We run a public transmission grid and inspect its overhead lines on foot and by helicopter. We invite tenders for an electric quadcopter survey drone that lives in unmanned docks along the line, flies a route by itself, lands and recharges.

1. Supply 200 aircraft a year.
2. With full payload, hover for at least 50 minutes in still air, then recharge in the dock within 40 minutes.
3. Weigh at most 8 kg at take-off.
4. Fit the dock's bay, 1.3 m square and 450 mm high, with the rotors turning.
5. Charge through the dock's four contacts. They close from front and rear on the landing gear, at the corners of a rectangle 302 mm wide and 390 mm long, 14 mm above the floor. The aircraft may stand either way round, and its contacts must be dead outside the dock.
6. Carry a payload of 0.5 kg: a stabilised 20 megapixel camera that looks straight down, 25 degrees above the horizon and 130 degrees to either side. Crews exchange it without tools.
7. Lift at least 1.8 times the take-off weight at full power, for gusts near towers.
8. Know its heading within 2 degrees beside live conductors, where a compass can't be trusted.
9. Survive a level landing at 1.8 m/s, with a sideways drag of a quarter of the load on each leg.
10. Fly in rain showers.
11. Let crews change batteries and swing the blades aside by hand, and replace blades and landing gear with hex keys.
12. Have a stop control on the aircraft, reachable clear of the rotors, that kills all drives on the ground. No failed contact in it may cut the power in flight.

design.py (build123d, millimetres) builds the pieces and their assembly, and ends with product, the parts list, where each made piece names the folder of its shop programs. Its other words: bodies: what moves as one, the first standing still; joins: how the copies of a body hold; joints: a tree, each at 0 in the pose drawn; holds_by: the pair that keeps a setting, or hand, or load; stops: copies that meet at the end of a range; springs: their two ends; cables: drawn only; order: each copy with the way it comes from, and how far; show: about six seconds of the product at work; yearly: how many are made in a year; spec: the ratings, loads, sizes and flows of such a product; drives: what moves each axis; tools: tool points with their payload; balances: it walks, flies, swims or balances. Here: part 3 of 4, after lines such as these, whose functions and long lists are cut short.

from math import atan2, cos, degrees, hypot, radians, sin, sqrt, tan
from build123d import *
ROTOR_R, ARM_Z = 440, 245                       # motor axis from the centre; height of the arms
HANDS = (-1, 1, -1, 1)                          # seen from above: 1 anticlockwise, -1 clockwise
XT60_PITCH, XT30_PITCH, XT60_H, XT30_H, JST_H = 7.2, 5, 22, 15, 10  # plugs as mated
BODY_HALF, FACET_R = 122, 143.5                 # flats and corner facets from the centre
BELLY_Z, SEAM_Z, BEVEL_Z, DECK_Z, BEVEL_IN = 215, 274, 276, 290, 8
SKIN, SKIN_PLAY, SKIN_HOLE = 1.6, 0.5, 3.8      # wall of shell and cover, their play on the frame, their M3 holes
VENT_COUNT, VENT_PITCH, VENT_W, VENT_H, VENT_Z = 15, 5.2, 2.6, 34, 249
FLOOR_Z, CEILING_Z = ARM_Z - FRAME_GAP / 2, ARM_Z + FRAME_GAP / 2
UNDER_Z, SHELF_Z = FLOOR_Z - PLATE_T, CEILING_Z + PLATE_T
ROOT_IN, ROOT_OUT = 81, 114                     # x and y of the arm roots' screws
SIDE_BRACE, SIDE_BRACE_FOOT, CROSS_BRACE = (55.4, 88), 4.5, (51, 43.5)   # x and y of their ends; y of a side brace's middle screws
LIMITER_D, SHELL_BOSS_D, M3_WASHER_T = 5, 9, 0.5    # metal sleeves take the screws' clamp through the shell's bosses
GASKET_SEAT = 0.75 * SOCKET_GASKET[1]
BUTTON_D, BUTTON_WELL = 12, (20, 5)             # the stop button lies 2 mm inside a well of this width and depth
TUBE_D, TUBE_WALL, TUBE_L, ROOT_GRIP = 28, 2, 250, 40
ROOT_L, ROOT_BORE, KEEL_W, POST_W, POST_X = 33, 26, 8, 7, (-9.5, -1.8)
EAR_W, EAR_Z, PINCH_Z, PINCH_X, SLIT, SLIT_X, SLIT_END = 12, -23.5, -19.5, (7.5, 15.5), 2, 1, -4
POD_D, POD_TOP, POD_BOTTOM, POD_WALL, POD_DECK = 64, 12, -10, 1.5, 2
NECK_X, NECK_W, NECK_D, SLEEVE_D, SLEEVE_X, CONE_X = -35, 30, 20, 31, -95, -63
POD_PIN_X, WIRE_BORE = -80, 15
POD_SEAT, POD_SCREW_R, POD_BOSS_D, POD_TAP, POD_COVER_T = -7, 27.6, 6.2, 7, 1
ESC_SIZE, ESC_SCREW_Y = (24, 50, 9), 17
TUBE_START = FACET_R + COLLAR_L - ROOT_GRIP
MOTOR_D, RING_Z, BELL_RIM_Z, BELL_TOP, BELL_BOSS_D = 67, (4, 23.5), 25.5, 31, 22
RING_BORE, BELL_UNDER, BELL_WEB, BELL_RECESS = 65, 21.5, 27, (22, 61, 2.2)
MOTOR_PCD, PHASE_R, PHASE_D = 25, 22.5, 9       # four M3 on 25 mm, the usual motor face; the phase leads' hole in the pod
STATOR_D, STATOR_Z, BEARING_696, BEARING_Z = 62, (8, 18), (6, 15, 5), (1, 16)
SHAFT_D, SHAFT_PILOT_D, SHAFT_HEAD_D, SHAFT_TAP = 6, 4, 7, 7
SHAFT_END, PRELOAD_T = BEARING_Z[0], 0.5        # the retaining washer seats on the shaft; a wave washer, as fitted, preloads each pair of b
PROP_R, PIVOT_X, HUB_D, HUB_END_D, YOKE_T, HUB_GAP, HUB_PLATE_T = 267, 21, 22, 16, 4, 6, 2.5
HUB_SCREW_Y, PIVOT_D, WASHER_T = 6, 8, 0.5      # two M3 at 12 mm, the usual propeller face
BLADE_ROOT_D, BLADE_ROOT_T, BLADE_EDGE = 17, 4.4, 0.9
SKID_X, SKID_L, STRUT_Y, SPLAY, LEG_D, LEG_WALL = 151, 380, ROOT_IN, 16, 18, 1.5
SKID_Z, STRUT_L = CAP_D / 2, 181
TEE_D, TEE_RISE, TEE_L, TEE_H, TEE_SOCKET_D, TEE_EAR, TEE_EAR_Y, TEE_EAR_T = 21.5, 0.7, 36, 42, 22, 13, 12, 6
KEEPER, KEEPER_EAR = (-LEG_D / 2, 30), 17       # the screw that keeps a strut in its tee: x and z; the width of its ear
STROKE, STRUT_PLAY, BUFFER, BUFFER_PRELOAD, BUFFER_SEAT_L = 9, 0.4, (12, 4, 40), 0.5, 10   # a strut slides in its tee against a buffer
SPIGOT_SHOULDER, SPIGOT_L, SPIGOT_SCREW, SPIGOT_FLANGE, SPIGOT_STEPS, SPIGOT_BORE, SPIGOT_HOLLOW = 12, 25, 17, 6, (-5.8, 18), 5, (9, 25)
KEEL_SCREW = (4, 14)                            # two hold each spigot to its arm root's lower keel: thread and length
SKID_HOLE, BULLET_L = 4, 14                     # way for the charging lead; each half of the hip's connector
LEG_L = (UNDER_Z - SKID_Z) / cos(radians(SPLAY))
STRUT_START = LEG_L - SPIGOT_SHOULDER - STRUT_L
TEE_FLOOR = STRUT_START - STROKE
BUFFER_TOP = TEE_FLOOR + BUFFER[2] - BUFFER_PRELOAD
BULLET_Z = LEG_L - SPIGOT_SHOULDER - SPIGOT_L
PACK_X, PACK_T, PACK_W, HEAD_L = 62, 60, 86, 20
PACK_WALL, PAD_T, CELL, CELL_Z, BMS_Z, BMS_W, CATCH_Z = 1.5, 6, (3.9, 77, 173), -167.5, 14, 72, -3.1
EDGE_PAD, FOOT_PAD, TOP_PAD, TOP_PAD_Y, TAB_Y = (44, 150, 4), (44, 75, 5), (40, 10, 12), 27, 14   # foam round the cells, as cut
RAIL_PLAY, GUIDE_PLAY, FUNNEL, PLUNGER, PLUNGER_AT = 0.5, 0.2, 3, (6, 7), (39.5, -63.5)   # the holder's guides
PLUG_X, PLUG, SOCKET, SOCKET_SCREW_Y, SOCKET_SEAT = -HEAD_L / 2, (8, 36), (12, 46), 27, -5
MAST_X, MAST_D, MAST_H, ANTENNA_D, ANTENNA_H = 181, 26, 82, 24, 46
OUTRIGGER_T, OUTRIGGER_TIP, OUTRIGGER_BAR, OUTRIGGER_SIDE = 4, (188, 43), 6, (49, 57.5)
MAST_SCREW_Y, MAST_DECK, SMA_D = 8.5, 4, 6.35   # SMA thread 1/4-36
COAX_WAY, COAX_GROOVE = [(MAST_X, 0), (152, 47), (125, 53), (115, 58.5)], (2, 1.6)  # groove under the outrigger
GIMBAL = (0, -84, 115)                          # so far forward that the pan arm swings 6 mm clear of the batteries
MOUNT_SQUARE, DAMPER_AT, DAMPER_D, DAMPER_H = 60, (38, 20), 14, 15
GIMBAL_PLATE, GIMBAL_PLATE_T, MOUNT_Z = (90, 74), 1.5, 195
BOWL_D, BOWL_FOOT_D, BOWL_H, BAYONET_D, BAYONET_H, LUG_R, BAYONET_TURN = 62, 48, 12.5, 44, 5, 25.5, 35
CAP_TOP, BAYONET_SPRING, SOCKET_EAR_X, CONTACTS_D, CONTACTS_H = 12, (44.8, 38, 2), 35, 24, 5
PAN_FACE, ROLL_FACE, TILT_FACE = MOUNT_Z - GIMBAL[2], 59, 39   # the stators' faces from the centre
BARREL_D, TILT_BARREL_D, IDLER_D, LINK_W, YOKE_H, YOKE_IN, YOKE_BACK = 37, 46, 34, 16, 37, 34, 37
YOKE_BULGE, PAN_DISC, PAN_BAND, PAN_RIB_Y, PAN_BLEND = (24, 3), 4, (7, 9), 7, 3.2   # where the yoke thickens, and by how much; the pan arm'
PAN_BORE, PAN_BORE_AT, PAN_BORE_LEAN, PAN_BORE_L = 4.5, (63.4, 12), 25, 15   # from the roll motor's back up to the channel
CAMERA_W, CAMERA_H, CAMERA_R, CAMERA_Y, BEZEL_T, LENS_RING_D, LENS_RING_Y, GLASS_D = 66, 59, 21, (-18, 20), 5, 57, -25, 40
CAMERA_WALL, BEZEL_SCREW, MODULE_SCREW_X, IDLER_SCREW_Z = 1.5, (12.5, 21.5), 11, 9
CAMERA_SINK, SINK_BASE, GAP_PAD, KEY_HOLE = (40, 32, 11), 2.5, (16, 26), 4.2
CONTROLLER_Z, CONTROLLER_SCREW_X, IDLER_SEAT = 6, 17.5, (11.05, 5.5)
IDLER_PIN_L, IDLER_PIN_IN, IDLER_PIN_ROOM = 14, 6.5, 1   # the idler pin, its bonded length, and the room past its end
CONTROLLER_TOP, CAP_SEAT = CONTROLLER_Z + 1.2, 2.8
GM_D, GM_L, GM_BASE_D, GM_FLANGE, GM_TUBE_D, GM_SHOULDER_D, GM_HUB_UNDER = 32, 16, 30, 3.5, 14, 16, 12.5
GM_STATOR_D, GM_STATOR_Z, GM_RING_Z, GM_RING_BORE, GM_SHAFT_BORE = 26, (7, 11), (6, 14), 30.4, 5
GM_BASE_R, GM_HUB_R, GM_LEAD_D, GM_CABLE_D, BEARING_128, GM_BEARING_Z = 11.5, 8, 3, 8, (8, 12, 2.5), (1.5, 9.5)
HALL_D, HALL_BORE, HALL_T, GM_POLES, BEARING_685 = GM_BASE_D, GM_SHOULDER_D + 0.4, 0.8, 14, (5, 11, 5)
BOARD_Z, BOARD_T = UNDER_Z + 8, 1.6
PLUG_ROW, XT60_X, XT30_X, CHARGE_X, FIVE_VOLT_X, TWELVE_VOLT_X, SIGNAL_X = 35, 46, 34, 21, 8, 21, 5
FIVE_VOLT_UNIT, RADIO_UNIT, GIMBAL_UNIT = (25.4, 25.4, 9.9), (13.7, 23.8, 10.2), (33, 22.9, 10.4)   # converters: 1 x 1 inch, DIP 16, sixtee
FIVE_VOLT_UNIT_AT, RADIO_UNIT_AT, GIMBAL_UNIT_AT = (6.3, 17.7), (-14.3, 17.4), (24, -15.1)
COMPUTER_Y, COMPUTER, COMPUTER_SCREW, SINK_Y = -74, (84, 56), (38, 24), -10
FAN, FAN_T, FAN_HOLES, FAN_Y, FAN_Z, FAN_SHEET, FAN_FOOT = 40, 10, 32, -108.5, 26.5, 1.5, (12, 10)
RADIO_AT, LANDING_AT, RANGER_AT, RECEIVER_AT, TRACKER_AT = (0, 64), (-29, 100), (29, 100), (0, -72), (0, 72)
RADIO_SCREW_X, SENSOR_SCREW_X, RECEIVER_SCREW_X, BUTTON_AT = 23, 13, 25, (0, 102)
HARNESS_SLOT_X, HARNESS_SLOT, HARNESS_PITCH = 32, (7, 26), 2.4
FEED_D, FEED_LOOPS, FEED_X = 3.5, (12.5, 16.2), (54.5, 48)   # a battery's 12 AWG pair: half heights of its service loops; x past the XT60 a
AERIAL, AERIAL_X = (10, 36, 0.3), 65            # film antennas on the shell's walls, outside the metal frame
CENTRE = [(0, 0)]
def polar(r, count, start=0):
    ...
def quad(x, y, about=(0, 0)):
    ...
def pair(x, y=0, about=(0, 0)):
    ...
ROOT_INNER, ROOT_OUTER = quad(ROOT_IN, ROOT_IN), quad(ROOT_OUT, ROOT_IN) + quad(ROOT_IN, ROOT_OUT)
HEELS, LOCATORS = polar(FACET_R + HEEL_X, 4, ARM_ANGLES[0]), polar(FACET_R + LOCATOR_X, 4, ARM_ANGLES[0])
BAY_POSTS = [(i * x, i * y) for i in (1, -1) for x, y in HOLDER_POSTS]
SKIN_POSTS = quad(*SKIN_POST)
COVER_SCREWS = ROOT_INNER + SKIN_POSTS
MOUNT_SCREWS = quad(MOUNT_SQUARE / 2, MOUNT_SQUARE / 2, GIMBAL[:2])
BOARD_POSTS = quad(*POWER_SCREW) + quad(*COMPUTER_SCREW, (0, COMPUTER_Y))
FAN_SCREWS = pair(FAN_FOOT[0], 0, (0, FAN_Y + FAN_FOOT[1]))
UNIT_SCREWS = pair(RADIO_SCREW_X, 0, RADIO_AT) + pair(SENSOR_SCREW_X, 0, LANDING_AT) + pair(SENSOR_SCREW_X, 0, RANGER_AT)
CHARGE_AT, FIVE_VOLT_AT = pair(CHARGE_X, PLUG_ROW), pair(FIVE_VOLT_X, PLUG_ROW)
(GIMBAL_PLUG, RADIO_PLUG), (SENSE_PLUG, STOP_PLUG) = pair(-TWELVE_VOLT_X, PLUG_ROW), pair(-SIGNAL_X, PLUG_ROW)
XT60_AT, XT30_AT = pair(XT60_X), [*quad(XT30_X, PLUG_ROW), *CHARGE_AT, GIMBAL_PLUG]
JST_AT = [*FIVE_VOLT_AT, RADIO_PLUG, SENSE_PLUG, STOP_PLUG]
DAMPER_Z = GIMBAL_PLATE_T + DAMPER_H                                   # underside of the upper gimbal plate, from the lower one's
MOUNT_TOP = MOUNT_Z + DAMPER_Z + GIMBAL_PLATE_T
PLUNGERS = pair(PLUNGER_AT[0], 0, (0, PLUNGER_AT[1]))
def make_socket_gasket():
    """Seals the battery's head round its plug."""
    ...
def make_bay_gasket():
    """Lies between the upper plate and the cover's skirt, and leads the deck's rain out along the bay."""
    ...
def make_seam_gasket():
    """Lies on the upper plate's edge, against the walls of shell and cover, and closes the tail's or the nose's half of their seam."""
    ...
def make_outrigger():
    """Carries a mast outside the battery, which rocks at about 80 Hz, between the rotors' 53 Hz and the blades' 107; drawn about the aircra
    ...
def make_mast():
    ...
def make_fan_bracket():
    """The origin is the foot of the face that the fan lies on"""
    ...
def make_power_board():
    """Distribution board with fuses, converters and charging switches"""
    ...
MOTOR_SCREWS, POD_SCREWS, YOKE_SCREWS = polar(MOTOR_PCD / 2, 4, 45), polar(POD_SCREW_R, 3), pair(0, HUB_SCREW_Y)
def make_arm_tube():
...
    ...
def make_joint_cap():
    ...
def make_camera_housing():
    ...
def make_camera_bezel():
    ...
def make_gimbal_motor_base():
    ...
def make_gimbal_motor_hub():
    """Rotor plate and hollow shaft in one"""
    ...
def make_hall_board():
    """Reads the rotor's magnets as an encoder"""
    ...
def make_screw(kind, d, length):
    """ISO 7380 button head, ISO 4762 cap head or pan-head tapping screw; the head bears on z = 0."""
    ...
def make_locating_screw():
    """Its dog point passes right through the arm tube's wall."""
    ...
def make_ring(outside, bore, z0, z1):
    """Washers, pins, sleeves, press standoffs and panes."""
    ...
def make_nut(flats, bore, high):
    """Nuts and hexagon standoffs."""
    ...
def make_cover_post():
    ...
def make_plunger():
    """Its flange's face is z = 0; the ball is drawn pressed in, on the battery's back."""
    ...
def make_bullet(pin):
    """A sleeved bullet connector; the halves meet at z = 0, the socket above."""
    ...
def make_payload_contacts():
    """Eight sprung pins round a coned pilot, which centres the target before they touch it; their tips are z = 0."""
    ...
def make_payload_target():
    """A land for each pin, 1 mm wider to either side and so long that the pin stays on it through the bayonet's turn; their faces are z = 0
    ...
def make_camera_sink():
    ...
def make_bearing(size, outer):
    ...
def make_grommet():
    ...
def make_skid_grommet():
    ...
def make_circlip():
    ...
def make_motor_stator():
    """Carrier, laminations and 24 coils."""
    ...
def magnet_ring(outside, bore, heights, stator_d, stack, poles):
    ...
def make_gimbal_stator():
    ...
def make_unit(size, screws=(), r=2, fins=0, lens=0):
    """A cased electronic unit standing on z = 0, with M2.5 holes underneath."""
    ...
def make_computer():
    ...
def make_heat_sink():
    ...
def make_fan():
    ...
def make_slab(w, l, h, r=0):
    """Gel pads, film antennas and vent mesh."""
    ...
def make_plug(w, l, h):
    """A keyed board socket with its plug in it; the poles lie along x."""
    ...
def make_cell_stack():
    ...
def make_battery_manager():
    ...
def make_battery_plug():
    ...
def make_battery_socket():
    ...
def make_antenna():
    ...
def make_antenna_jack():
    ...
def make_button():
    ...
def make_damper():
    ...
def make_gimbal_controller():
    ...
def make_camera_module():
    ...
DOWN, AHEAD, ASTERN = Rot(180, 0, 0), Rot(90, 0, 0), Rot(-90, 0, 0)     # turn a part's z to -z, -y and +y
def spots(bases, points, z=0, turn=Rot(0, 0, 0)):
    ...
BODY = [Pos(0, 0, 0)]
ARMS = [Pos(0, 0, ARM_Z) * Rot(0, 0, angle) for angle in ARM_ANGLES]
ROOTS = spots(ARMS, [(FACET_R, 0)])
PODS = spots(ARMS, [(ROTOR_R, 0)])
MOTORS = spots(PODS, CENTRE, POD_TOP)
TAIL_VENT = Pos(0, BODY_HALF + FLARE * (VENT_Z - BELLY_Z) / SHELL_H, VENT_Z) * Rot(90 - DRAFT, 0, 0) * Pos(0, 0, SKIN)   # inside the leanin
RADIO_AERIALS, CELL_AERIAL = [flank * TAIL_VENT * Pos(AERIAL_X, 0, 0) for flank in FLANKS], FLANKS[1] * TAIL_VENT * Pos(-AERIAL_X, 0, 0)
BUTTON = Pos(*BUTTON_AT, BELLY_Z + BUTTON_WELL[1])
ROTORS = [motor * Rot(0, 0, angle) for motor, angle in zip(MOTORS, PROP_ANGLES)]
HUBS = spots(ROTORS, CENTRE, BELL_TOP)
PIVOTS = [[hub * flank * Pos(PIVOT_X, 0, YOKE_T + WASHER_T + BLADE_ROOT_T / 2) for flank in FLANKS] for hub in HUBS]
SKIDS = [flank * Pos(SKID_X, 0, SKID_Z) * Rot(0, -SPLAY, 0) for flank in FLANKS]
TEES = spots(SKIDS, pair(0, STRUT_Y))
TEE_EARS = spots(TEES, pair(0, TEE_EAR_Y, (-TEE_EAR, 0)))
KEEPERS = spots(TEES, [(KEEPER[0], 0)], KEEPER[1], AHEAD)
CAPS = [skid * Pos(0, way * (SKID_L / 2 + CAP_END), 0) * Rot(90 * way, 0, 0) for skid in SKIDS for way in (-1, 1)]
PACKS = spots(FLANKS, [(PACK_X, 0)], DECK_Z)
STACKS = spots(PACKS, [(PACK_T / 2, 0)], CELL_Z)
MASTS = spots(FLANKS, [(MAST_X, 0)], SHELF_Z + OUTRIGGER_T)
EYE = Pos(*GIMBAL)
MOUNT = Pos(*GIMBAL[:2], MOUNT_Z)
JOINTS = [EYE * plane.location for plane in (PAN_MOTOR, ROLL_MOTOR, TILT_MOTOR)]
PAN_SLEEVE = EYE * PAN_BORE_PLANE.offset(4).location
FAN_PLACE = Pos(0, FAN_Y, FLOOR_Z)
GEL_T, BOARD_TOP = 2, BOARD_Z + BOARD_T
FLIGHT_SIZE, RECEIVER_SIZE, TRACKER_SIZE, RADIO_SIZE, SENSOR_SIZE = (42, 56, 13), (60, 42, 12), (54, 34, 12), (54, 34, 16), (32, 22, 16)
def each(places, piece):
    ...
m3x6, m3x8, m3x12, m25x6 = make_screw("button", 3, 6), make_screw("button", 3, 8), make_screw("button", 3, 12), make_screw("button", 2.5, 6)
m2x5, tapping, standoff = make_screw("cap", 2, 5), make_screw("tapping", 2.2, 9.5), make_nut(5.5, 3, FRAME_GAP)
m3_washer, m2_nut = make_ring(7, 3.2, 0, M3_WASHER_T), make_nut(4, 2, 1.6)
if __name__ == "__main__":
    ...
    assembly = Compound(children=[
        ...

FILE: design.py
        *each(spots(BODY, quad(ROOT_IN, ROOT_OUT) + BAY_POSTS, UNDER_Z, DOWN) + spots(BODY, ROOT_OUTER, SHELF_Z), m3x8),  # Frame screw
        *each(spots(BODY, SKIN_POSTS, BELLY_Z), make_ring(LIMITER_D, 3.2, 0, UNDER_Z - BELLY_Z)),  # Shell sleeve
        *each(spots(BODY, SKIN_POSTS, BELLY_Z - M3_WASHER_T), m3_washer),  # Shell washer
        *each(spots(BODY, SKIN_POSTS, BELLY_Z - M3_WASHER_T, DOWN), m3x12),  # Shell screw
        *each(spots(BODY, COVER_SCREWS, SHELF_Z), make_cover_post()),  # Cover post
        *each(spots(BODY, COVER_SCREWS, DECK_Z - 2), m3x6),  # Cover screw
        *each(spots(PACKS, CENTRE, SHELF_Z - DECK_Z), make_bay_gasket()),  # Bay gasket
        *each(spots(FLANKS, CENTRE, SHELF_Z), make_seam_gasket()),  # Seam gasket
        *each([flank * TAIL_VENT for flank in FLANKS[::-1]], make_slab(82, VENT_H + 4, 0.3)),  # Vent mesh
        BUTTON * DOWN * make_button(),  # Stop button-1
        BUTTON * Pos(0, 0, SKIN) * make_nut(14, BUTTON_D, 2),  # Button nut-1
        *each(RADIO_AERIALS, make_slab(*AERIAL)),  # Radio antenna
        CELL_AERIAL * make_slab(*AERIAL),  # Cellular antenna-1
        # Electronics
        Pos(0, 0, BOARD_Z) * make_power_board(),  # Power board-1
        *each(spots(FLANKS[::-1], [(XT60_X, 0)], BOARD_TOP, Rot(0, 0, -90)), make_plug(15.5, 8, XT60_H)),  # Battery connector
        *each(spots(BODY, XT30_AT, BOARD_TOP), make_plug(10.2, 5.2, XT30_H)),  # Power connector
        *each(spots(BODY, JST_AT, BOARD_TOP), make_plug(7.4, 5.8, JST_H)),  # Supply connector
        *each(spots(BODY, pair(*FIVE_VOLT_UNIT_AT), BOARD_TOP), make_unit(FIVE_VOLT_UNIT, r=1)),  # Avionics converter
        Pos(*RADIO_UNIT_AT, BOARD_TOP) * make_unit(RADIO_UNIT, r=1),  # Radio converter-1
        Pos(*GIMBAL_UNIT_AT, BOARD_TOP) * make_unit(GIMBAL_UNIT, r=1),  # Gimbal converter-1
        Pos(0, COMPUTER_Y, BOARD_Z) * make_computer(),  # Computer-1
        Pos(0, COMPUTER_Y + SINK_Y, BOARD_TOP + 1.5) * make_heat_sink(),  # Heat sink-1
        *each(spots(BODY, BOARD_POSTS, BOARD_TOP) + spots(BODY, FAN_SCREWS, UNDER_Z, DOWN), m3x6),  # Board screw
        FAN_PLACE * make_fan_bracket(),  # Fan bracket-1
        FAN_PLACE * Pos(0, 0, FAN_Z) * AHEAD * make_fan(),  # Fan-1
        *each(spots([FAN_PLACE * Pos(0, 0, FAN_Z) * ASTERN], quad(FAN_HOLES / 2, FAN_HOLES / 2), FAN_SHEET), make_screw("tapping", 3.9, 9.5)),  # Fan screw
        Pos(*RADIO_AT, FLOOR_Z) * make_unit(RADIO_SIZE, pair(RADIO_SCREW_X), fins=9),  # Radio-1
        Pos(*LANDING_AT, FLOOR_Z) * make_unit(SENSOR_SIZE, pair(SENSOR_SCREW_X), lens=14),  # Landing camera-1
        Pos(*RANGER_AT, FLOOR_Z) * make_unit(SENSOR_SIZE, pair(SENSOR_SCREW_X), lens=16),  # Rangefinder-1
        *each(spots(BODY, [LANDING_AT, RANGER_AT], BELLY_Z + SKIN), make_ring(20, 0, 0, 0.7)),  # Belly window
        Pos(*RECEIVER_AT, SHELF_Z) * make_unit(RECEIVER_SIZE, pair(RECEIVER_SCREW_X)),  # RTK receiver-1
        *each(spots(BODY, UNIT_SCREWS, UNDER_Z, DOWN) + spots(BODY, pair(RECEIVER_SCREW_X, 0, RECEIVER_AT), CEILING_Z, DOWN), m25x6),  # Unit screw
        *each(spots(BODY, [(0, 0), TRACKER_AT], SHELF_Z), make_slab(38, 32, GEL_T, 3)),  # Gel pad
        Pos(0, 0, SHELF_Z + GEL_T) * make_unit(FLIGHT_SIZE, r=5),  # Flight controller-1
        Pos(*TRACKER_AT, SHELF_Z + GEL_T) * make_unit(TRACKER_SIZE, r=6),  # Tracker-1
        # Masts
        *each(spots(FLANKS, CENTRE, SHELF_Z), make_outrigger()),  # Outrigger
        *each(spots(BODY, BAY_POSTS, SHELF_Z + OUTRIGGER_T), m3x12),  # Outrigger screw
        *each(MASTS, make_mast()),  # Mast
        *each(spots(MASTS, pair(MAST_SCREW_Y), -OUTRIGGER_T, DOWN), make_screw("tapping", 2.9, 13)),  # Mast screw
        *each(spots(MASTS, CENTRE, MAST_H - MAST_DECK), make_antenna_jack()),  # Antenna jack
        *each(spots(MASTS, CENTRE, MAST_H - MAST_DECK + 2), make_nut(8, SMA_D, 1.6)),  # Jack nut
        *each(spots(MASTS, CENTRE, MAST_H), make_antenna()),  # RTK antenna
        # Arms
        *each(spots(ARMS, [(TUBE_START, 0)]), make_arm_tube()),  # Arm tube
        *each(spots(ROOTS, [(x, EAR_W / 2) for x in PINCH_X], PINCH_Z, ASTERN), make_screw("cap", 3, 12)),  # Pinch screw
        *each(spots(BODY, LOCATORS, SHELF_Z), make_locating_screw()),  # Locating screw
        *each(PODS, make_pod()),  # Pod
        *each(spots(PODS, [(POD_PIN_X, 0)], TUBE_WALL - TUBE_D / 2, DOWN), make_ring(3, 0, 0, 4)),  # Pod pin
        *each(spots(PODS, CENTRE, POD_SEAT - POD_COVER_T), make_pod_cover()),  # Pod cover
        *each(spots(PODS, CENTRE, POD_SEAT), make_unit(ESC_SIZE, pair(0, ESC_SCREW_Y), r=11.5)),  # Speed controller
        *each(spots(PODS, pair(0, ESC_SCREW_Y) + POD_SCREWS, POD_SEAT - POD_COVER_T, DOWN), make_screw("button", 2.5, 5)),  # Pod screw
        *each(spots(MOTORS, MOTOR_SCREWS, -POD_DECK, DOWN), m3x8),  # Motor screw
        *each(spots(MOTORS, [(0, PHASE_R)]), make_grommet()),  # Grommet
        *each(MOTORS, make_motor_base()),  # Motor base
        *each(MOTORS, make_motor_stator()),  # Motor stator
        *each([motor * Pos(0, 0, z) for motor in MOTORS for z in BEARING_Z], make_bearing(BEARING_696, True)),  # Motor bearing outer
        *each([motor * Pos(0, 0, z) for motor in MOTORS for z in BEARING_Z], make_bearing(BEARING_696, False)),  # Motor bearing inner
        *each(ROTORS, magnet_ring(MOTOR_D, RING_BORE, RING_Z, STATOR_D, STATOR_Z, 28)),  # Motor rotor
        *each(ROTORS, make_motor_bell()),  # Motor bell
        *each(ROTORS, make_motor_shaft()),  # Motor shaft
        *each(spots(ROTORS, CENTRE, BELL_UNDER - PRELOAD_T), make_ring(8.8, SHAFT_D + 0.2, 0, PRELOAD_T)),  # Motor wave washer
        *each(spots(ROTORS, CENTRE, SHAFT_END - M3_WASHER_T), m3_washer),  # Shaft washer
        *each(spots(ROTORS, CENTRE, SHAFT_END - M3_WASHER_T, DOWN), m3x6),  # Shaft screw
        # Propellers
        *each(HUBS, make_hub_yoke()),  # Hub yoke
        *each(spots(HUBS, YOKE_SCREWS, YOKE_T), make_screw("button", 3, 10)),  # Yoke screw
        *each([pivot * Pos(0, 0, z) for two in PIVOTS for pivot in two for z in (-BLADE_ROOT_T / 2 - WASHER_T, BLADE_ROOT_T / 2)], make_ring(HUB_END_D, PIVOT_D + 0.2, 0, WASHER_T)),  # Blade washer
        *each(spots(sum(PIVOTS, []), CENTRE, BLADE_ROOT_T / 2 + WASHER_T), make_ring(HUB_END_D, PIVOT_D + 0.4, 0, HUB_GAP - BLADE_ROOT_T - 2 * WASHER_T)),  # Wave spring
        *each(PIVOTS[0] + PIVOTS[2], make_clockwise_blade()),  # Clockwise blade
        *each(PIVOTS[1] + PIVOTS[3], make_anticlockwise_blade()),  # Anticlockwise blade
        *each(spots(HUBS, CENTRE, YOKE_T + HUB_GAP), make_hub_plate()),  # Hub plate
        *each(spots(HUBS, pair(PIVOT_X), YOKE_T + HUB_GAP + HUB_PLATE_T), m3x8),  # Pivot screw
        # Landing gear
        *each(HIPS[1::2], make_leg_spigot()),  # Leg spigot
        *each(HIPS[::2], make_mirrored_leg_spigot()),  # Mirrored leg spigot
        *each(spots(TEES, CENTRE, BULLET_Z), make_bullet(False)),  # Hip socket
        *each(spots(TEES, CENTRE, BULLET_Z), make_bullet(True)),  # Hip plug
        *each([spot for hip, hand in zip(HIPS, HIP_HANDS) for spot in spots([hip], keel_screws(hand), -SPIGOT_FLANGE, DOWN)], make_screw("cap", *KEEL_SCREW)),  # Keel screw
        *each(spots(HIPS, [SPIGOT_POST], -SPIGOT_FLANGE, DOWN), make_screw("button", 3, 16)),  # Spigot screw
        *each(spots(TEES, CENTRE, TEE_FLOOR), make_skid_grommet()),  # Skid grommet
        *each(spots(TEES, CENTRE, TEE_FLOOR), make_ring(*BUFFER[:2], 0, BUFFER[2])),  # Buffer
        *each(spots(TEES, CENTRE, BUFFER_TOP), make_buffer_seat()),  # Buffer seat
        *each(spots(TEES, CENTRE, STRUT_START), make_strut()),  # Strut
        *each([tee * Pos(0, way * LEG_D / 2, STRUT_START + STRUT_L - SPIGOT_SCREW) * Rot(-90 * way, 0, 0) for tee in TEES for way in (-1, 1)], m3x6),  # Strut screw
        *each(SKIDS, make_skid()),  # Skid
        *each(TEES, make_tee()),  # Tee
        *each(spots(TEE_EARS, CENTRE, TEE_EAR_T / 2), make_screw("cap", 2, 8)),  # Tee screw
        *each(spots(KEEPERS, CENTRE, KEEPER_EAR / 2), make_screw("cap", 2, 20)),  # Keeper screw
        *each(spots(TEE_EARS, CENTRE, -TEE_EAR_T / 2 - 1.6, Rot(0, 0, 30)), m2_nut),  # Tee nut
        *each(spots(KEEPERS, CENTRE, -KEEPER_EAR / 2 - 1.6, Rot(0, 0, 30)), m2_nut),  # Keeper nut
        *each(CAPS, make_skid_cap()),  # Skid cap
        *each(CAPS, make_charging_contact()),  # Charging contact
        # Batteries
        *each(PACKS, make_battery_case()),  # Battery case
        *each(PACKS, make_battery_head()),  # Battery head
        *each(PACKS, make_plug_keeper()),  # Plug keeper
        *each(STACKS, make_cell_stack()),  # Cell stack
        *each(spots(PACKS, [(PACK_WALL, 0), (PACK_T - PACK_WALL - PAD_T, 0)], CELL_Z + CELL[2] / 2, Plane.YZ.location), make_cell_pad()),  # Cell pad
        *each([stack * flank * Pos(0, CELL[1] / 2, EDGE_PAD[1] / 2 + 2) * ASTERN for stack in STACKS for flank in FLANKS], make_edge_pad()),  # Edge pad
        *each(spots(STACKS, CENTRE, 0, DOWN), make_foot_pad()),  # Foot pad
        *each(spots(STACKS, pair(0, TOP_PAD_Y), CELL[2]), make_top_pad()),  # Top pad
        *each(spots(PACKS, CENTRE, BMS_Z), make_battery_manager()),  # Battery manager
        *each(spots(PACKS, [(PLUG_X, 0)]), make_battery_plug()),  # Battery plug
        *each(spots(PACKS, [(PLUG_X, 0)]), make_battery_socket()),  # Battery socket
        *each(spots(PACKS, pair(0, SOCKET_SCREW_Y, (PLUG_X, 0)), SOCKET_SEAT + 2), tapping),  # Socket screw
        *each(spots(PACKS, CENTRE, -GASKET_SEAT), make_socket_gasket()),  # Socket gasket
        *each(spots([pack * Plane.YZ.location for pack in PACKS], PLUNGERS, -RAIL_PLAY), make_plunger()),  # Battery plunger
        # Gimbal
        MOUNT * Pos(0, 0, DAMPER_Z) * make_upper_gimbal_plate(),  # Upper gimbal plate-1
        *each(spots(BODY, MOUNT_SCREWS, MOUNT_TOP), make_ring(LIMITER_D, 3.2, 0, UNDER_Z - MOUNT_TOP)),  # Mount sleeve
        *each(spots(BODY, MOUNT_SCREWS, MOUNT_Z + DAMPER_Z, DOWN), m3x12),  # Mount screw
        *each(spots([MOUNT], quad(*DAMPER_AT), GIMBAL_PLATE_T), make_damper()),  # Damper
        *each(spots([MOUNT], quad(*DAMPER_AT), DAMPER_Z + GIMBAL_PLATE_T) + spots([MOUNT], quad(*DAMPER_AT), 0, DOWN), m3x6),  # Damper screw
        MOUNT * make_lower_gimbal_plate(),  # Lower gimbal plate-1
        MOUNT * make_gimbal_socket(),  # Gimbal socket-1
        *each(spots([MOUNT], pair(SOCKET_EAR_X), 0, DOWN), tapping),  # Gimbal socket screw
        MOUNT * Pos(0, 0, CAP_TOP) * make_ring(*BAYONET_SPRING[:2], 0, BAYONET_SPRING[2]),  # Bayonet spring-1
        MOUNT * Pos(0, 0, CAP_TOP) * make_payload_contacts(),  # Payload contacts-1
        MOUNT * Pos(0, 0, CAP_TOP) * make_payload_target(),  # Payload target-1
        MOUNT * make_gimbal_base(),  # Gimbal base-1
        MOUNT * Pos(0, 0, CONTROLLER_Z) * make_gimbal_controller(),  # Gimbal controller-1
        *each(spots([MOUNT], pair(CONTROLLER_SCREW_X), CONTROLLER_TOP + CAP_SEAT), tapping),  # Controller screw
        MOUNT * Pos(0, 0, CONTROLLER_TOP) * make_controller_cap(),  # Controller cap-1
        *each(JOINTS, make_gimbal_motor_base()),  # Gimbal motor base
        *each(spots(JOINTS, CENTRE, GM_FLANGE), make_hall_board()),  # Hall board
        *each(JOINTS, make_gimbal_stator()),  # Gimbal stator
        *each([joint * Pos(0, 0, z) for joint in JOINTS for z in GM_BEARING_Z], make_bearing(BEARING_128, True)),  # Gimbal bearing outer
        *each([joint * Pos(0, 0, z) for joint in JOINTS for z in GM_BEARING_Z], make_bearing(BEARING_128, False)),  # Gimbal bearing inner
        *each(JOINTS, magnet_ring(GM_D, GM_RING_BORE, GM_RING_Z, GM_STATOR_D, GM_STATOR_Z, GM_POLES)),  # Gimbal rotor
        *each(JOINTS, make_gimbal_motor_hub()),  # Gimbal motor hub
        *each(spots(JOINTS, CENTRE, GM_HUB_UNDER - PRELOAD_T), make_ring(9.8, BEARING_128[0] + 0.1, 0, PRELOAD_T)),  # Gimbal wave washer
        *each(spots(JOINTS, CENTRE, GM_BEARING_Z[0]), make_circlip()),  # Circlip
        *each(JOINTS, make_ring(GM_SHAFT_BORE + 0.08, GM_SHAFT_BORE - 0.6, -0.8, GM_L + 0.3)),  # Shaft cable bush
        *each(spots(JOINTS, [GM_LEAD]), make_ring(GM_LEAD_D + 0.08, GM_LEAD_D - 0.8, 0, GM_FLANGE)),  # Lead bush

        *each(spots(JOINTS, GM_BASE_SCREWS, -STATOR_WALL, DOWN), m2x5),  # Stator screw
        *each(spots(JOINTS, GM_HUB_SCREWS, GM_L + ROTOR_WALL), make_screw("cap", 2, 6)),  # Rotor screw
        *each(spots(JOINTS[1:], CENTRE, BARREL_BACK), make_joint_cap()),  # Joint cap
        EYE * make_pan_arm(),  # Pan arm-1
        JOINTS[0] * make_ring(GM_CABLE_D - 0.1, GM_CABLE_D - 1, GM_L, GM_L + PAN_DISC + 0.2),  # Pan arm bush-1
        PAN_SLEEVE * make_ring(PAN_BORE - 0.1, PAN_BORE - 0.5, 0, 10),  # Pan arm sleeve-1
        EYE * make_roll_yoke(),  # Roll yoke-1
        EYE * make_idler_arm(),  # Idler arm-1
        *each(spots([EYE * Plane.YZ.location], IDLER_SCREWS, -YOKE_IN - 3.5, DOWN), tapping),  # Idler screw
        EYE * Plane.YZ.offset(-YOKE_IN - IDLER_SEAT[1]).location * make_bearing(BEARING_685, True),  # Idler bearing outer-1
        EYE * Plane.YZ.offset(-YOKE_IN - IDLER_SEAT[1]).location * make_bearing(BEARING_685, False),  # Idler bearing inner-1
        EYE * Plane.YZ.offset(IDLER_PIN_IN - IDLER_PIN_L - CAMERA_W / 2).location * make_ring(5, 0, 0, IDLER_PIN_L),  # Idler pin-1
        EYE * make_camera_housing(),  # Camera housing-1
        EYE * make_camera_module(),  # Camera module-1
        EYE * Pos(0, CAMERA_Y[1] - CAMERA_WALL, 0) * ASTERN * make_slab(*GAP_PAD, CAMERA_WALL),  # Gap pad-1
        EYE * Pos(0, CAMERA_Y[1], 0) * ASTERN * make_camera_sink(),  # Camera heat sink-1
        *each([EYE * Pos(x, CAMERA_Y[1] + SINK_BASE, z) * ASTERN for x, z in pair(MODULE_SCREW_X)], make_screw("cap", 2, 8)),  # Module screw
        *each(spots(JOINTS[2:], GM_HUB_SCREWS, TILT_FACE + CAMERA_W / 2), make_ring(KEY_HOLE + 0.3, 0, -2.5, 0)),  # Key plug
        EYE * make_camera_bezel(),  # Camera bezel-1
        *each([EYE * Pos(x, CAMERA_Y[0] - 3, z) * AHEAD for x, z in quad(*BEZEL_SCREW)], tapping),  # Bezel screw
        EYE * Pos(0, CAMERA_Y[0] - 3, 0) * AHEAD * make_ring(GLASS_D, 0, 0, 1.5),  # Camera window-1
    ])


# ---- Product ----------------------------------------------------------------------------------------------------
UP, UNDER, FORE, AFT = [0, 0, 1], [0, 0, -1], [0, -1, 0], [0, 1, 0]
BLACK, ANODISED = "#262626 plastic", "#282828 anodised"
ROTOR_NAMES, SKID_NAMES = ["front left rotor", "rear left rotor", "rear right rotor", "front right rotor"], ["left skid", "right skid"]


def numbered(name, first, last=None):
    return [f"{name}-{k}" for k in range(first, (last or first) + 1)]


def batch(name, i, size=1):
    """The copies that belong to arm, leg or joint i, counted from 0."""
    return numbered(name, i * size + 1, (i + 1) * size)


def point(place, x=0, y=0, z=0):
    return [round(v, 2) for v in (place * Pos(x, y, z)).position]


def heading(place, x=0, y=0, z=0):
    return [round(v, 5) + 0 for v in (place * Pos(x, y, z)).position - place.position]


def put(copies, way=None, travel=60):
    step = {"put": [copies] if isinstance(copies, str) else copies}
    return {**step, "from": way, "travel": travel} if way else step


def group(name, steps, way, travel):
    return [{"group": name, "steps": steps}, put("@" + name, way, travel)]


def made(name, material, finish=BLACK, **more):
    return {name: {"folder": name.lower().replace(" ", "_"), "material": material, "finish": finish, **more}}


def bought(name, what, finish=None, material=None, grams=None, **more):
    known = {"finish": finish, "material": material, "grams": grams}
    return {name: {"bought": what, **{k: v for k, v in known.items() if v}, **more}}


def tapped(d, pitch, points, z0, z1):
    return [{"male": False, "d": d, "pitch": pitch, "from": [x, y, z0], "to": [x, y, z1]} for x, y in points]


def lead(d, colour, way):
    """A cable through corners, each a point on the frame or (body, point), with bends of three and a half diameters."""
    bodies = [corner[0] if isinstance(corner[0], str) else "frame" for corner in way]
    corners = [Vector(*(corner[1] if isinstance(corner[0], str) else corner)) for corner in way]
    runs = [(b - a).normalized() for a, b in zip(corners, corners[1:])]
    through = [(bodies[0], corners[0], runs[0])]
    for body, corner, before, after in zip(bodies[1:], corners[1:], runs, runs[1:]):
        back = 3.5 * d * tan(radians(before.get_angle(after)) / 2)
        for at, run in ((corner - before * back, before), (corner + after * back, after)):
            if (at - through[-1][1]).length > 0.3:
                through.append((body, at, run))
    through.append((bodies[-1], corners[-1], runs[-1]))
    return {"d": d, "finish": colour + " rubber", "through": [[body, [round(v, 2) for v in at], [round(v, 3) + 0 for v in run]] for body, at, run in through]}


def from_flight(sx, place, z):
    """From the flight controller's side down to z, through its place in a slot of the deck."""
    y = place * HARNESS_PITCH
    return [(sx * FLIGHT_SIZE[0] / 2, y, SHELF_Z + 8), (sx * HARNESS_SLOT_X, y, SHELF_Z + 8), (sx * HARNESS_SLOT_X, y, z)]


def arm_leads(i):
    """Supply and signal under a side brace and down one arm, and the three phases of its motor. The pair turns in the tube, so that plus meets the same terminal in every pod."""
    arm, pod = ARMS[i], PODS[i]
    sx, sy = quad(1, 1)[i]
    side, top, mouth, end = sx * sy, BOARD_TOP + XT30_H, FACET_R - ROOT_L - 6, ROTOR_R - ESC_SIZE[0] / 2
    supply = [lead(2.6, colour, [(sx * x, sy * PLUG_ROW, top), (sx * x, sy * PLUG_ROW, top + 12), (sx * (x + 5), sy * (68 - 3 * pole), top + 4), point(arm, mouth, -3.2 * side * pole, -1),
                                 point(arm, TUBE_START + TUBE_L / 2, 0, 2 * pole - 3), point(arm, end, -3.2 * pole, -1)])
              for pole, colour in ((1, "red"), (-1, "black")) for x in [XT30_X + pole * XT30_PITCH / 2]]
    signal = lead(1.6, "white", [*from_flight(sx, 4 * sy, 262), (sx * 34, sy * 70, 256), point(arm, mouth, 0, 4), point(arm, ROTOR_R + NECK_X + 6, 0, 3), point(arm, end, 0, 1)])
    phases = [lead(2.6, colour, [point(pod, x, y, POD_SEAT + ESC_SIZE[2]), point(pod, x, y, POD_TOP + STATOR_Z[0] - 2.5)]) for x, y, colour in ((-1.4, 23.3, "blue"), (0, 21, "yellow"), (1.4, 23.3, "orange"))]
    return [*supply, signal, *phases]


def charging_leads(sx, sy):
    """From a skid's contact up its strut, in a coil that lets the strut slide and come off, to the hip's plug; and from the hip's socket to the power board.
    Contacts of one pole lie diagonally opposite, so the aircraft meets the dock's poles alike whichever way round it stands."""
    skid, body, pole, top = SKIDS[sx < 0], SKID_NAMES[sx < 0], sx * sy, BOARD_TOP + XT30_H
    colour, y, x, high = "red" if pole > 0 else "black", pole * STRUT_Y, sy * (CHARGE_X + pole * XT30_PITCH / 2), top + 14
    coil = [point(skid, u, y + v, BUFFER_TOP + 23 + 8 * k) for k, (u, v) in enumerate((polar(6, 4) * 3)[:10])]
    rise = [(sx * 40, sy * 55, UNDER_Z + 19), (sx * 24, sy * 56, top + 7), (sx * 23, sy * 48, high)] if pole > 0 else [(sx * 42, sy * 54, UNDER_Z + 19), (sx * 20, sy * 62, top + 2), (-sx * 17, sy * 62, high)]
    return [lead(2.6, colour, [(body, point(skid, 0, pole * (SKID_L / 2 - 1))), (body, point(skid, 0, y)), point(skid, 0, y, BUFFER_TOP + 12), *coil, point(skid, 0, y, BULLET_Z - BULLET_L - 6), point(skid, 0, y, BULLET_Z - BULLET_L)]),
            lead(2.6, colour, [point(skid, 0, y, BULLET_Z + BULLET_L), point(skid, 0, y, LEG_L + 10.5), (sx * 81, sy * 65, UNDER_Z + 10), (sx * 58, sy * 62, UNDER_Z + 11), *rise, (x, sy * PLUG_ROW, high), (x, sy * PLUG_ROW, top)])]


def battery_leads(pack, sx):
    """The right pack is the left one turned half round, and so are the poles of its socket and its XT60.
    The pair between them lies in a service loop, one lead round the other, so that it can be plugged in while the deck is raised."""
    top, cells, socket, under, eye = BOARD_TOP + XT60_H, CELL_Z + CELL[2] + 2, PACK_X + PLUG_X, DECK_Z - 17, XT60_PITCH / 2 + FEED_LOOPS[0]
    on_flank = lambda *way: [(sx * x, sx * y, z) for x, y, z in way]
    feed = [lead(FEED_D, colour, on_flank((socket, y, under), (FEED_X[0], y, top - r), (FEED_X[1], eye + r, top - r), (FEED_X[1], eye + r, top + r), (XT60_X, y, top + r), (XT60_X, y, top)))
            for y, r, colour in zip((XT60_PITCH / 2, -XT60_PITCH / 2), FEED_LOOPS, ("red", "black"))]
    inside = [lead(d, colour, [point(pack, x, y, cells), point(pack, x, y, BMS_Z)]) for d, colour, x, y in ((3.5, "red", 17, TAB_Y), (3.5, "black", 32, -TAB_Y), (2.5, "white", 38, TAB_Y))]
    data, hold = (lead(1.4, colour, [*from_flight(sx, sx * place, z), *on_flank((socket, y, z), (socket, y, under))]) for colour, place, y, z in (("white", -3, -19, 263), ("orange", -2, -14, 260)))
    stop = lead(1.4, "yellow", [(3 * sx, BUTTON_AT[1], BUTTON.position.Z + 19), (3 * sx, BUTTON_AT[1], 265.5), (sx * 14, 40, 265.5), *on_flank((24, 32, 265.5), (socket, 32, 265.5), (socket, 18, 265.5), (socket, 18, under))])
    z = SHELF_Z + 0.8
    coax = lead(1.1, "black", [(sx * RECEIVER_SIZE[0] / 2, RECEIVER_AT[1] + 8, SHELF_Z + 4), (sx * 45, -62, z), (sx * 108, -62, z), *[(sx * x, -y, z) for x, y in COAX_WAY[-2::-1]], (sx * MAST_X, 0, SHELF_Z + OUTRIGGER_T + MAST_H - MAST_DECK - 10)])
    return [*feed, *inside, data, hold, stop, coax]


def gimbal_leads():
    on = lambda body, x, y, z: (body, point(EYE, x, y, z))
    board, room, hall = PAN_FACE + CONTROLLER_Z, -BARREL_BACK - CAP_T - 1.1, GM_FLANGE + HALL_T
    down = lambda x: [on("frame", x, 0, board), *[on("pan link", x, y, z) for y, z in ((0, PAN_TOP - 5.4), (36, PAN_TOP - 5.4), (51, 38), (ROLL_FACE + room, 13), (ROLL_FACE + room, 0))]]
    across = lambda z: [on("roll link", 1.3 * z, YOKE_BACK + 2.5, z), on("roll link", 34, YOKE_BACK + 2.5, z), on("roll link", TILT_FACE + room, 31, z)]
    strands = ((-0.36, "red"), (0.36, "black"))
    windings = [lead(0.5, "orange", [(body, point(joint, x, y, hall)), (body, point(joint, x, y, GM_STATOR_Z[0] - 1))]) for body, joint in zip(("frame", "pan link", "roll link"), JOINTS) for x, y in WINDING_PADS]
    return [*windings, *[lead(0.7, colour, [on("frame", s, GM_BASE_R, board), on("frame", s, GM_BASE_R, PAN_FACE - hall)]) for s, colour in strands],
            *[lead(0.7, colour, [*down(1.2 + s)[:-1], on("pan link", 1.2 + s, ROLL_FACE + room, s), on("pan link", GM_BASE_R, ROLL_FACE + room, s), on("pan link", GM_BASE_R, ROLL_FACE - hall, s)]) for s, colour in strands],
            *[lead(0.7, colour, [*down(s - 1.2)[:-1], on("pan link", s - 1.2, ROLL_FACE + room, s - 0.5), *across(s - 0.5), on("roll link", TILT_FACE + room, GM_BASE_R, s), on("roll link", TILT_FACE - hall, GM_BASE_R, s)]) for s, colour in strands],
            lead(0.9, "black", [*down(0)[:-1], on("pan link", 0, ROLL_FACE + room, 0.7), *across(0.7), on("roll link", TILT_FACE + room, 0, 0.7), on("camera", 16, 0, 0.7)])]


def body_leads():
    jst, loop, header, fc = BOARD_TOP + JST_H, BOARD_TOP + JST_H + 8, BOARD_TOP + 6, SHELF_Z + 8
    sockets, gap, contacts, units, ports = COMPUTER_Y + 22, -CROSS_BRACE[1], MOUNT_Z + CAP_TOP + CONTACTS_H, FLOOR_Z + SENSOR_SIZE[2], RADIO_AT[1] - 14
    from_gimbal = lambda x, rise_x, z: [(x, GIMBAL[1], contacts), (x, GIMBAL[1], FLOOR_Z + 3.3), (rise_x, gap, FLOOR_Z + 3.3), (rise_x, gap, z)]   # free to sway with the dampers
    to_plug = lambda at, z, top=jst: [(*at, z), (*at, top)]
    to_aerial = lambda place: [point(place, 0, 0, 8), point(place, 0, 0, AERIAL[2])]
    return [lead(2, "red", [*from_gimbal(3, 8, loop + 5), *to_plug(GIMBAL_PLUG, loop + 5, BOARD_TOP + XT30_H)]),
            lead(1.6, "black", [*from_gimbal(-3, 0, loop - 4), (12, sockets, loop - 4), (12, sockets, header)]),
            lead(2, "red", [(-FIVE_VOLT_X, sockets, header), (-FIVE_VOLT_X, sockets, loop), *to_plug(FIVE_VOLT_AT[0], loop)]),
            lead(2, "red", [(-12, ports, units), (-12, ports, loop), *to_plug(RADIO_PLUG, loop)]),
            lead(1.6, "red", [*from_flight(1, 3, 251), *to_plug(FIVE_VOLT_AT[1], 251)]),
            lead(1.4, "white", [*from_flight(1, -1, 255), *to_plug(SENSE_PLUG, 255)]),
            lead(1.4, "yellow", [(*BUTTON_AT, BUTTON.position.Z + 19), (*BUTTON_AT, loop), *to_plug(STOP_PLUG, loop)]),
            lead(1.6, "white", [*from_flight(-1, -1, 251), (-24, -16, 251), (-12, -34, 248), (-12, sockets, 248), (-12, sockets, header)]),
            lead(1.6, "white", [*from_flight(1, 2, 254), (4, 22, 254), (4, ports, 254), (4, ports, units)]),
            lead(2.4, "blue", [(3, sockets, header), (3, sockets, 258), (-1, -20, 258), (-1, 30, 258), (-1, ports + 6, 258), (-1, ports + 6, units)]),
            *[lead(1.4, colour, [*from_flight(1, place, 261), (x, place * HARNESS_PITCH, 261), (x, RANGER_AT[1], 261), (x, RANGER_AT[1], units)]) for x, place, colour in ((19, 0, "red"), (22, 1, "black"))],
            *[lead(1.4, colour, [(x, FLIGHT_SIZE[1] / 2, fc), (x, TRACKER_AT[1] - TRACKER_SIZE[1] / 2, fc)]) for x, colour in ((-1, "red"), (1, "black"))],
            lead(1.6, "white", [(0, -FLIGHT_SIZE[1] / 2, fc), (0, RECEIVER_AT[1] + RECEIVER_SIZE[1] / 2, fc)]),
            lead(1.6, "black", [(-3, sockets, header), (-3, sockets, 253), (-6, 46, 253), (-20, LANDING_AT[1], 253), (-20, LANDING_AT[1], units)]),
            lead(1.4, "red", [(-23, sockets, header), (-23, sockets, 241), (-28, -98, 241), (-28, FAN_Y - FAN_T / 2, 247), (-FAN / 2, FAN_Y - FAN_T / 2, 247)]),
            lead(1.1, "black", [(23, 78, units), (23, 78, 243), (AERIAL_X, 100, VENT_Z), *to_aerial(RADIO_AERIALS[0])]),
            lead(1.1, "black", [(-23, 78, units), (-23, 78, 267), (-40, 40, 267), (-40, -80, 267), (-AERIAL_X, -100, VENT_Z), *to_aerial(RADIO_AERIALS[1])]),
            lead(1.1, "black", [(33, COMPUTER_Y - 12, BOARD_TOP + 4), (33, COMPUTER_Y - 12, 241), (AERIAL_X, -102, VENT_Z), *to_aerial(CELL_AERIAL)])]


def bearings(kind, i, way):
    """Two bearings go into a motor's base from opposite ends."""
    return [put([f"{kind} bearing outer-{2 * i + k}", f"{kind} bearing inner-{2 * i + k}"], [side * v for v in way], 20) for k, side in ((1, -1), (2, 1))]


def arm_steps(i):
    n, out = i + 1, heading(ARMS[i], x=1)
    return [*group(f"arm {n}", [
        put(f"Pod-{n}"), put(f"Arm tube-{n}", heading(ARMS[i], x=-1), 50), put(f"Pod pin-{n}", UNDER, 10),
        *group(f"motor {n}", [
            put(f"Motor base-{n}"), *bearings("Motor", i, UP), put(f"Motor stator-{n}", UP, 25), put(f"Motor wave washer-{n}", UP, 10),
            *group(f"bell {n}", [put(f"Motor bell-{n}"), put(f"Motor shaft-{n}", UP, 40), put(f"Motor rotor-{n}", UNDER, 35)], UP, 35),
            put(f"Shaft washer-{n}", UNDER, 10), put(f"Shaft screw-{n}", UNDER, 15)], UP, 15),
        put(batch("Motor screw", i, 4), UNDER, 35), put(f"Grommet-{n}", UNDER, 30),
        *group(f"controller {n}", [put(f"Pod cover-{n}"), put(f"Speed controller-{n}", UP, 15), put(batch("Pod screw", i, 5)[:2], UNDER, 12)], UNDER, 25),
        put(batch("Pod screw", i, 5)[2:], UNDER, 15)], out, 60)]


def propeller_steps(i):
    n, washers = i + 1, batch("Blade washer", i, 4)
    return [put(f"Hub yoke-{n}", UP, 20), put(batch("Yoke screw", i, 2), UP, 25), put(washers[::2], UP, 15), put(blades(i), UP, 25), put(washers[1::2], UP, 15), put(batch("Wave spring", i, 2), UP, 15), put(f"Hub plate-{n}", UP, 15), put(batch("Pivot screw", i, 2), UP, 15)]


def blades(i):
    return batch("Anticlockwise blade" if HANDS[i] > 0 else "Clockwise blade", i // 2, 2)


def leg_steps(i):
    skid, up, down = SKIDS[i], heading(SKIDS[i], z=1), heading(SKIDS[i], z=-1)
    fore, aft = heading(skid, y=-1), heading(skid, y=1)
    ends = [step for k, way in ((2 * i + 1, fore), (2 * i + 2, aft)) for step in (put(f"Tee-{k}", way, 140), put(f"Skid cap-{k}", way, 45), put(f"Charging contact-{k}", way, 15))]
    struts = [step for k in (2 * i + 1, 2 * i + 2) for step in group(f"strut {k}", [put(f"Strut-{k}"), put(f"Buffer seat-{k}", down, 45)], up, 40)]
    return [put(batch("Hip plug", i, 2), down, 10),
            *group(f"leg {i + 1}", [put(f"Skid-{i + 1}"), *ends, put(batch("Tee screw", i, 4), up, 15), put(batch("Tee nut", i, 4), down, 12), put(batch("Skid grommet", i, 2), up, 40), put(batch("Buffer", i, 2), up, 35),
                                    *struts, put(batch("Keeper screw", i, 2), fore, 25), put(batch("Keeper nut", i, 2), aft, 12)], down, 35),
            put(batch("Strut screw", i, 4)[::2], fore, 12), put(batch("Strut screw", i, 4)[1::2], aft, 12)]


def battery_steps(i):
    """Manager and cells are wired together on the head while they lie open; the case goes on last."""
    n, inboard, outboard = i + 1, heading(PACKS[i], x=-1), heading(PACKS[i], x=1)
    return group(f"battery {n}", [
        put(f"Battery head-{n}"), put(f"Cell pad-{2 * n - 1}", outboard, 15),
        {"group": f"manager {n}", "steps": [put(f"Battery manager-{n}"), put(f"Battery plug-{n}", UNDER, 10)]},
        {**put(f"@manager {n}"), "path": [[0, 0, 13], heading(PACKS[i], x=30)]}, put(f"Plug keeper-{n}", outboard, 80),
        *group(f"cells {n}", [put(f"Cell stack-{n}"), put(f"Edge pad-{2 * n - 1}", heading(PACKS[i], y=1), 10), put(f"Edge pad-{2 * n}", heading(PACKS[i], y=-1), 10),
                              put(f"Foot pad-{n}", UNDER, 10), put(batch("Top pad", i, 2), UP, 10)], outboard, 60),
        *group(f"case {n}", [put(f"Battery case-{n}"), put(f"Cell pad-{2 * n}", inboard, 65)], outboard, 65)], UP, 190)


def gimbal_motor(i, side, travel):
    """One of the three motors, built aside and then put in from its rotor's (1) or its stator's (-1) side."""
    n, out, back = i + 1, heading(JOINTS[i], z=1), heading(JOINTS[i], z=-1)
    return group(f"gimbal motor {n}", [
        put(f"Gimbal motor base-{n}"), *bearings("Gimbal", i, out), put(f"Hall board-{n}", out, 15), put(f"Gimbal stator-{n}", out, 15), put(f"Gimbal wave washer-{n}", out, 10),
        *group(f"gimbal rotor {n}", [put(f"Gimbal motor hub-{n}"), put(f"Gimbal rotor-{n}", back, 20)], out, 20),
        put(f"Circlip-{n}", back, 8), put([f"Shaft cable bush-{n}", f"Lead bush-{n}"], back, 20)], out if side > 0 else back, travel) + [put(batch("Stator screw", i, 3), back, 18)]


LEFT, RIGHT = [1, 0, 0], [-1, 0, 0]
CONVERTERS = [*numbered("Avionics converter", 1, 2), "Radio converter-1", "Gimbal converter-1"]
SPIGOTS = [f"{name}-{n}" for n in (1, 2) for name in ("Mirrored leg spigot", "Leg spigot")]
ORDER = [
    put("Lower plate-1"), put(numbered("Press nut", 1, 4), UP, 10), put(numbered("Board standoff", 1, 8), UNDER, 15),
    put(numbered("Arm root", 1, 4), UP, 20), put(numbered("Standoff", 1, 8), UP, 20), put(numbered("Frame screw", 1, 12), UNDER, 15),
    put(numbered("Cross brace", 1, 2), UP, 20), put(numbered("Brace screw", 1, 4), UNDER, 15),
    *[step for k, tee in enumerate(TEES, 1) for step in group(f"hip {k}", [put(SPIGOTS[k - 1]), put(f"Hip socket-{k}", heading(tee, z=1), 35)], UNDER, 15)],
    put(numbered("Keel screw", 1, 8), UNDER, 40), put(numbered("Spigot screw", 1, 4), UNDER, 40),   # the keel screws are tightened to 3 N m
    put(["Radio-1", "Landing camera-1", "Rangefinder-1"], UP, 70), put(numbered("Unit screw", 1, 6), UNDER, 15),
    *group("fan", [put("Fan bracket-1"), put(numbered("Clinch nut", 1, 2), UP, 10), put("Fan-1", FORE, 10), put(numbered("Fan screw", 1, 4), AFT, 25)], UP, 70), put(numbered("Board screw", 9, 10), UNDER, 15),
    *group("power", [put("Power board-1"), put(numbered("Battery connector", 1, 2) + numbered("Power connector", 1, 7) + numbered("Supply connector", 1, 5) + CONVERTERS, UP, 10)], UP, 70), put(numbered("Board screw", 1, 4), UP, 70),
    *group("shell", [put("Shell-1"), put(["Vent mesh-1", "Radio antenna-2", "Cellular antenna-1"], AFT, 10), put(["Vent mesh-2", "Radio antenna-1"], FORE, 10),
                     put(numbered("Belly window", 1, 2), UP, 65), put("Stop button-1", UNDER, 25), put("Button nut-1", UP, 65)], UNDER, 100),
    put(numbered("Standoff", 9, 12), UP, 60), put(numbered("Shell sleeve", 1, 4) + numbered("Mount sleeve", 1, 4), UNDER, 10), put(numbered("Shell washer", 1, 4), UNDER, 10), put(numbered("Shell screw", 1, 4), UNDER, 20),
    *group("mount", [put("Upper gimbal plate-1"), put(numbered("Damper", 1, 4), UNDER, 10), put(numbered("Damper screw", 1, 4), UP, 12)], UNDER, 20), put(numbered("Mount screw", 1, 4), UNDER, 35),
    *group("socket", [put("Gimbal socket-1"), put("Payload contacts-1", UNDER, 20), put("Bayonet spring-1", UNDER, 20), put("Lower gimbal plate-1", UNDER, 10), put(numbered("Gimbal socket screw", 1, 2), UNDER, 15)], UNDER, 25),
    put(numbered("Damper screw", 5, 8), UNDER, 15), put("Computer-1", UP, 70), put(numbered("Board screw", 5, 8), UP, 70), put("Heat sink-1", UP, 70),
    *[step for i in range(4) for step in arm_steps(i)],
    # Both XT60 are plugged in through the open bays while the deck is held 60 mm up; their leads fold into their loops as it comes down.
    *group("deck", [put("Upper plate-1"), put(["RTK receiver-1", *numbered("Gel pad", 1, 2), *numbered("Deck grommet", 1, 2)], UP, 10), put(numbered("Unit screw", 7, 8), UNDER, 12), put(["Flight controller-1", "Tracker-1"], UP, 10),
                    put(numbered("Side brace", 1, 2), UNDER, 15), put(numbered("Brace screw", 13, 16), UP, 15),
                    *[step for i, pack in enumerate(PACKS) for step in group(f"holder {i + 1}", [put(f"Battery holder-{i + 1}"), put(batch("Battery plunger", i, 2), heading(pack, x=1), 12)], heading(pack, x=1), 85)],
                    put(numbered("Battery socket", 1, 2), UP, 25), put(numbered("Socket screw", 1, 4), UP, 20)], UP, 70),
    put(numbered("Brace screw", 5, 12), UNDER, 15), put([*numbered("Brace screw", 17, 18), *numbered("Locating screw", 1, 4)], UP, 25), *[put(batch("Pinch screw", i, 2), heading(arm, y=1), 25) for i, arm in enumerate(ARMS)],
    put(numbered("Socket gasket", 1, 2), UP, 10),
    put(numbered("Frame screw", 13, 20), UP, 25), put(numbered("Cover post", 1, 8), UP, 25), put(numbered("Bay gasket", 1, 2) + numbered("Seam gasket", 1, 2), UP, 25),
    *[step for i in range(2) for step in group(f"mast {i + 1}", [put(f"Mast-{i + 1}"), put(f"Antenna jack-{i + 1}", UNDER, 100), put(f"Jack nut-{i + 1}", UP, 15), put(f"RTK antenna-{i + 1}", UP, 15), put(f"Outrigger-{i + 1}", UNDER, 10), put(batch("Mast screw", i, 2), UNDER, 15)], UP, 30)],
    put(numbered("Outrigger screw", 1, 8), UP, 30), put("Cover-1", UP, 140), put(numbered("Cover screw", 1, 8), UP, 35),
    *leg_steps(0), *leg_steps(1),
    {"group": "gimbal", "steps": [
        put("Gimbal base-1"), *gimbal_motor(0, 1, 25), put("Gimbal controller-1", UP, 10), put("Payload target-1", UP, 10), put("Controller cap-1", UP, 15), put(numbered("Controller screw", 1, 2), UP, 15),
        *group("pan arm", [put("Pan arm-1"), put("Pan arm bush-1", UNDER, 10), put("Pan arm sleeve-1", heading(PAN_SLEEVE, z=-1), 30)], UNDER, 20), put(batch("Rotor screw", 0, 3), UNDER, 15),
        *gimbal_motor(1, 1, 25), put("Joint cap-1", AFT, 10), put("Roll yoke-1", FORE, 20), put(batch("Rotor screw", 1, 3), FORE, 15),
        *gimbal_motor(2, 1, 20), put("Joint cap-2", LEFT, 10), put("Camera housing-1", RIGHT, 80), put(batch("Rotor screw", 2, 3), RIGHT, 70),
        put(numbered("Key plug", 1, 3), RIGHT, 10), put("Camera module-1", FORE, 50), put("Gap pad-1", AFT, 5), put("Camera heat sink-1", AFT, 4), put(numbered("Module screw", 1, 2), AFT, 10),
        # The idler bearing is pressed on its pin at the bench, by the inner ring; the pin's bond in the camera cures with the arm screwed tight.
        *group("idler", [put("Idler arm-1"), *group("idler bearing", [put("Idler pin-1"), put(["Idler bearing outer-1", "Idler bearing inner-1"], RIGHT, 10)], LEFT, 12)], RIGHT, 20),
        put(numbered("Idler screw", 1, 2), RIGHT, 20),
        put("Camera bezel-1", FORE, 15), put(numbered("Bezel screw", 1, 4), FORE, 20), put("Camera window-1", FORE, 10)]},
    {**put("@gimbal", UNDER, 25), "turn": {"at": list(GIMBAL), "axis": UP, "angle": BAYONET_TURN}},
    *battery_steps(0), *battery_steps(1),
    *[step for i in range(4) for step in propeller_steps(i)],
]

gimbal_fixed = lambda i: batch("Gimbal motor base", i) + batch("Hall board", i) + batch("Lead bush", i) + batch("Gimbal stator", i) + batch("Gimbal bearing outer", i, 2) + batch("Stator screw", i, 3)
gimbal_moving = lambda i: batch("Gimbal motor hub", i) + batch("Gimbal rotor", i) + batch("Circlip", i) + batch("Gimbal wave washer", i) + batch("Shaft cable bush", i) + batch("Gimbal bearing inner", i, 2) + batch("Rotor screw", i, 3)
BLADES = [(f"{name} blade {k + 1}", i, k) for i, name in enumerate(ROTOR_NAMES) for k in range(2)]
rotor_copies = lambda i: [copy for name, size in (("Motor rotor", 1), ("Motor bell", 1), ("Motor shaft", 1), ("Motor bearing inner", 2), ("Motor wave washer", 1), ("Shaft washer", 1), ("Shaft screw", 1), ("Hub yoke", 1),
                                                              ("Yoke screw", 2), ("Blade washer", 4), ("Wave spring", 2), ("Hub plate", 1), ("Pivot screw", 2)) for copy in batch(name, i, size)]
skid_copies = lambda i: [copy for name, size in (("Skid", 1), ("Tee", 2), ("Tee screw", 4), ("Tee nut", 4), ("Keeper screw", 2), ("Keeper nut", 2), ("Skid grommet", 2), ("Buffer", 2), ("Skid cap", 2), ("Charging contact", 2))
                         for copy in batch(name, i, size)]
joined = lambda how, a, b, count, per=1: [[copy, f"{b}-{i + 1}", how] for i in range(count) for copy in batch(a, i, per)]
spin = lambda turns: {name: 360 * turns * hand for name, hand in zip(ROTOR_NAMES, HANDS)}
SCREWS = {"ISO7380 M3x6": ["Strut screw", "Board screw", "Shaft screw", "Damper screw", "Cover screw"], "ISO7380 M3x8": ["Frame screw", "Motor screw", "Pivot screw"], "ISO7380 M3x10": ["Yoke screw"],
          "ISO7380 M3x12": ["Shell screw", "Outrigger screw", "Mount screw"], "ISO7380 M3x16": ["Spigot screw"], "ISO7380 M2.5x6": ["Unit screw", "Brace screw"], "ISO7380 M2.5x5": ["Pod screw"], "ISO4762 M2x8": ["Tee screw", "Module screw"],
          "ISO4762 M2x20": ["Keeper screw"], "ISO4762 M3x12": ["Pinch screw"], "ISO4762 M4x14 A4-80": ["Keel screw"], "ISO4762 M2x5": ["Stator screw"], "ISO4762 M2x6": ["Rotor screw"], "ISO4032 M2": ["Tee nut", "Keeper nut"], "ISO2338 3x4": ["Pod pin"],
          "TAPPING 2.2x9.5": ["Controller screw", "Gimbal socket screw", "Socket screw", "Idler screw", "Bezel screw"], "TAPPING 2.9x13": ["Mast screw"], "TAPPING 3.9x9.5": ["Fan screw"]}

MADE = {("PA12", BLACK): ["Battery holder", "Plug keeper", "Mast", "Tee", "Buffer seat", "Gimbal socket", "Gimbal base", "Controller cap", "Roll yoke", "Idler arm", "Joint cap", "Camera housing", "Camera bezel"],
        ("aluminium 6061-T6", ANODISED): ["Lower plate", "Upper plate", "Arm root", "Pod", "Motor base", "Motor bell", "Hub yoke", "Hub plate", "Pan arm", "Gimbal motor base", "Gimbal motor hub"],
        ("aluminium 7075-T6", ANODISED): ["Side brace", "Cross brace", "Outrigger", "Leg spigot", "Mirrored leg spigot"], ("aluminium 5052-H32", ANODISED): ["Fan bracket", "Pod cover", "Upper gimbal plate", "Lower gimbal plate"],
        ("PC-ABS", BLACK): ["Shell", "Cover"], ("PC-ABS V0", BLACK): ["Battery case", "Battery head"],
        ("PA6-GF30", "#3a3a3a plastic"): ["Clockwise blade", "Anticlockwise blade"], ("stainless steel 303", "stainless steel"): ["Motor shaft"], ("rubber EPDM", "black rubber"): ["Skid cap"],
        ("brass C360", "#303030 nickel"): ["Charging contact"], ("foam", "grey foam"): ["Cell pad", "Edge pad", "Foot pad", "Top pad"], ("foam", "black foam"): ["Bay gasket", "Seam gasket", "Socket gasket"], ("FR4", "green plastic"): ["Power board", "Hall board"]}
PIECES = [
    *[made(name, material, finish) for (material, finish), names in MADE.items() for name in names],
    *[bought(name, what, "blackened steel") for what, names in SCREWS.items() for name in names],
    *[bought(name, "CLINCH M3") for name in ("Press nut", "Clinch nut")], bought("Board standoff", "STANDOFF M3x8"), *[bought(name, "ISO7089 M3") for name in ("Shaft washer", "Shell washer")], bought("Idler pin", "ISO2338 5x14"),
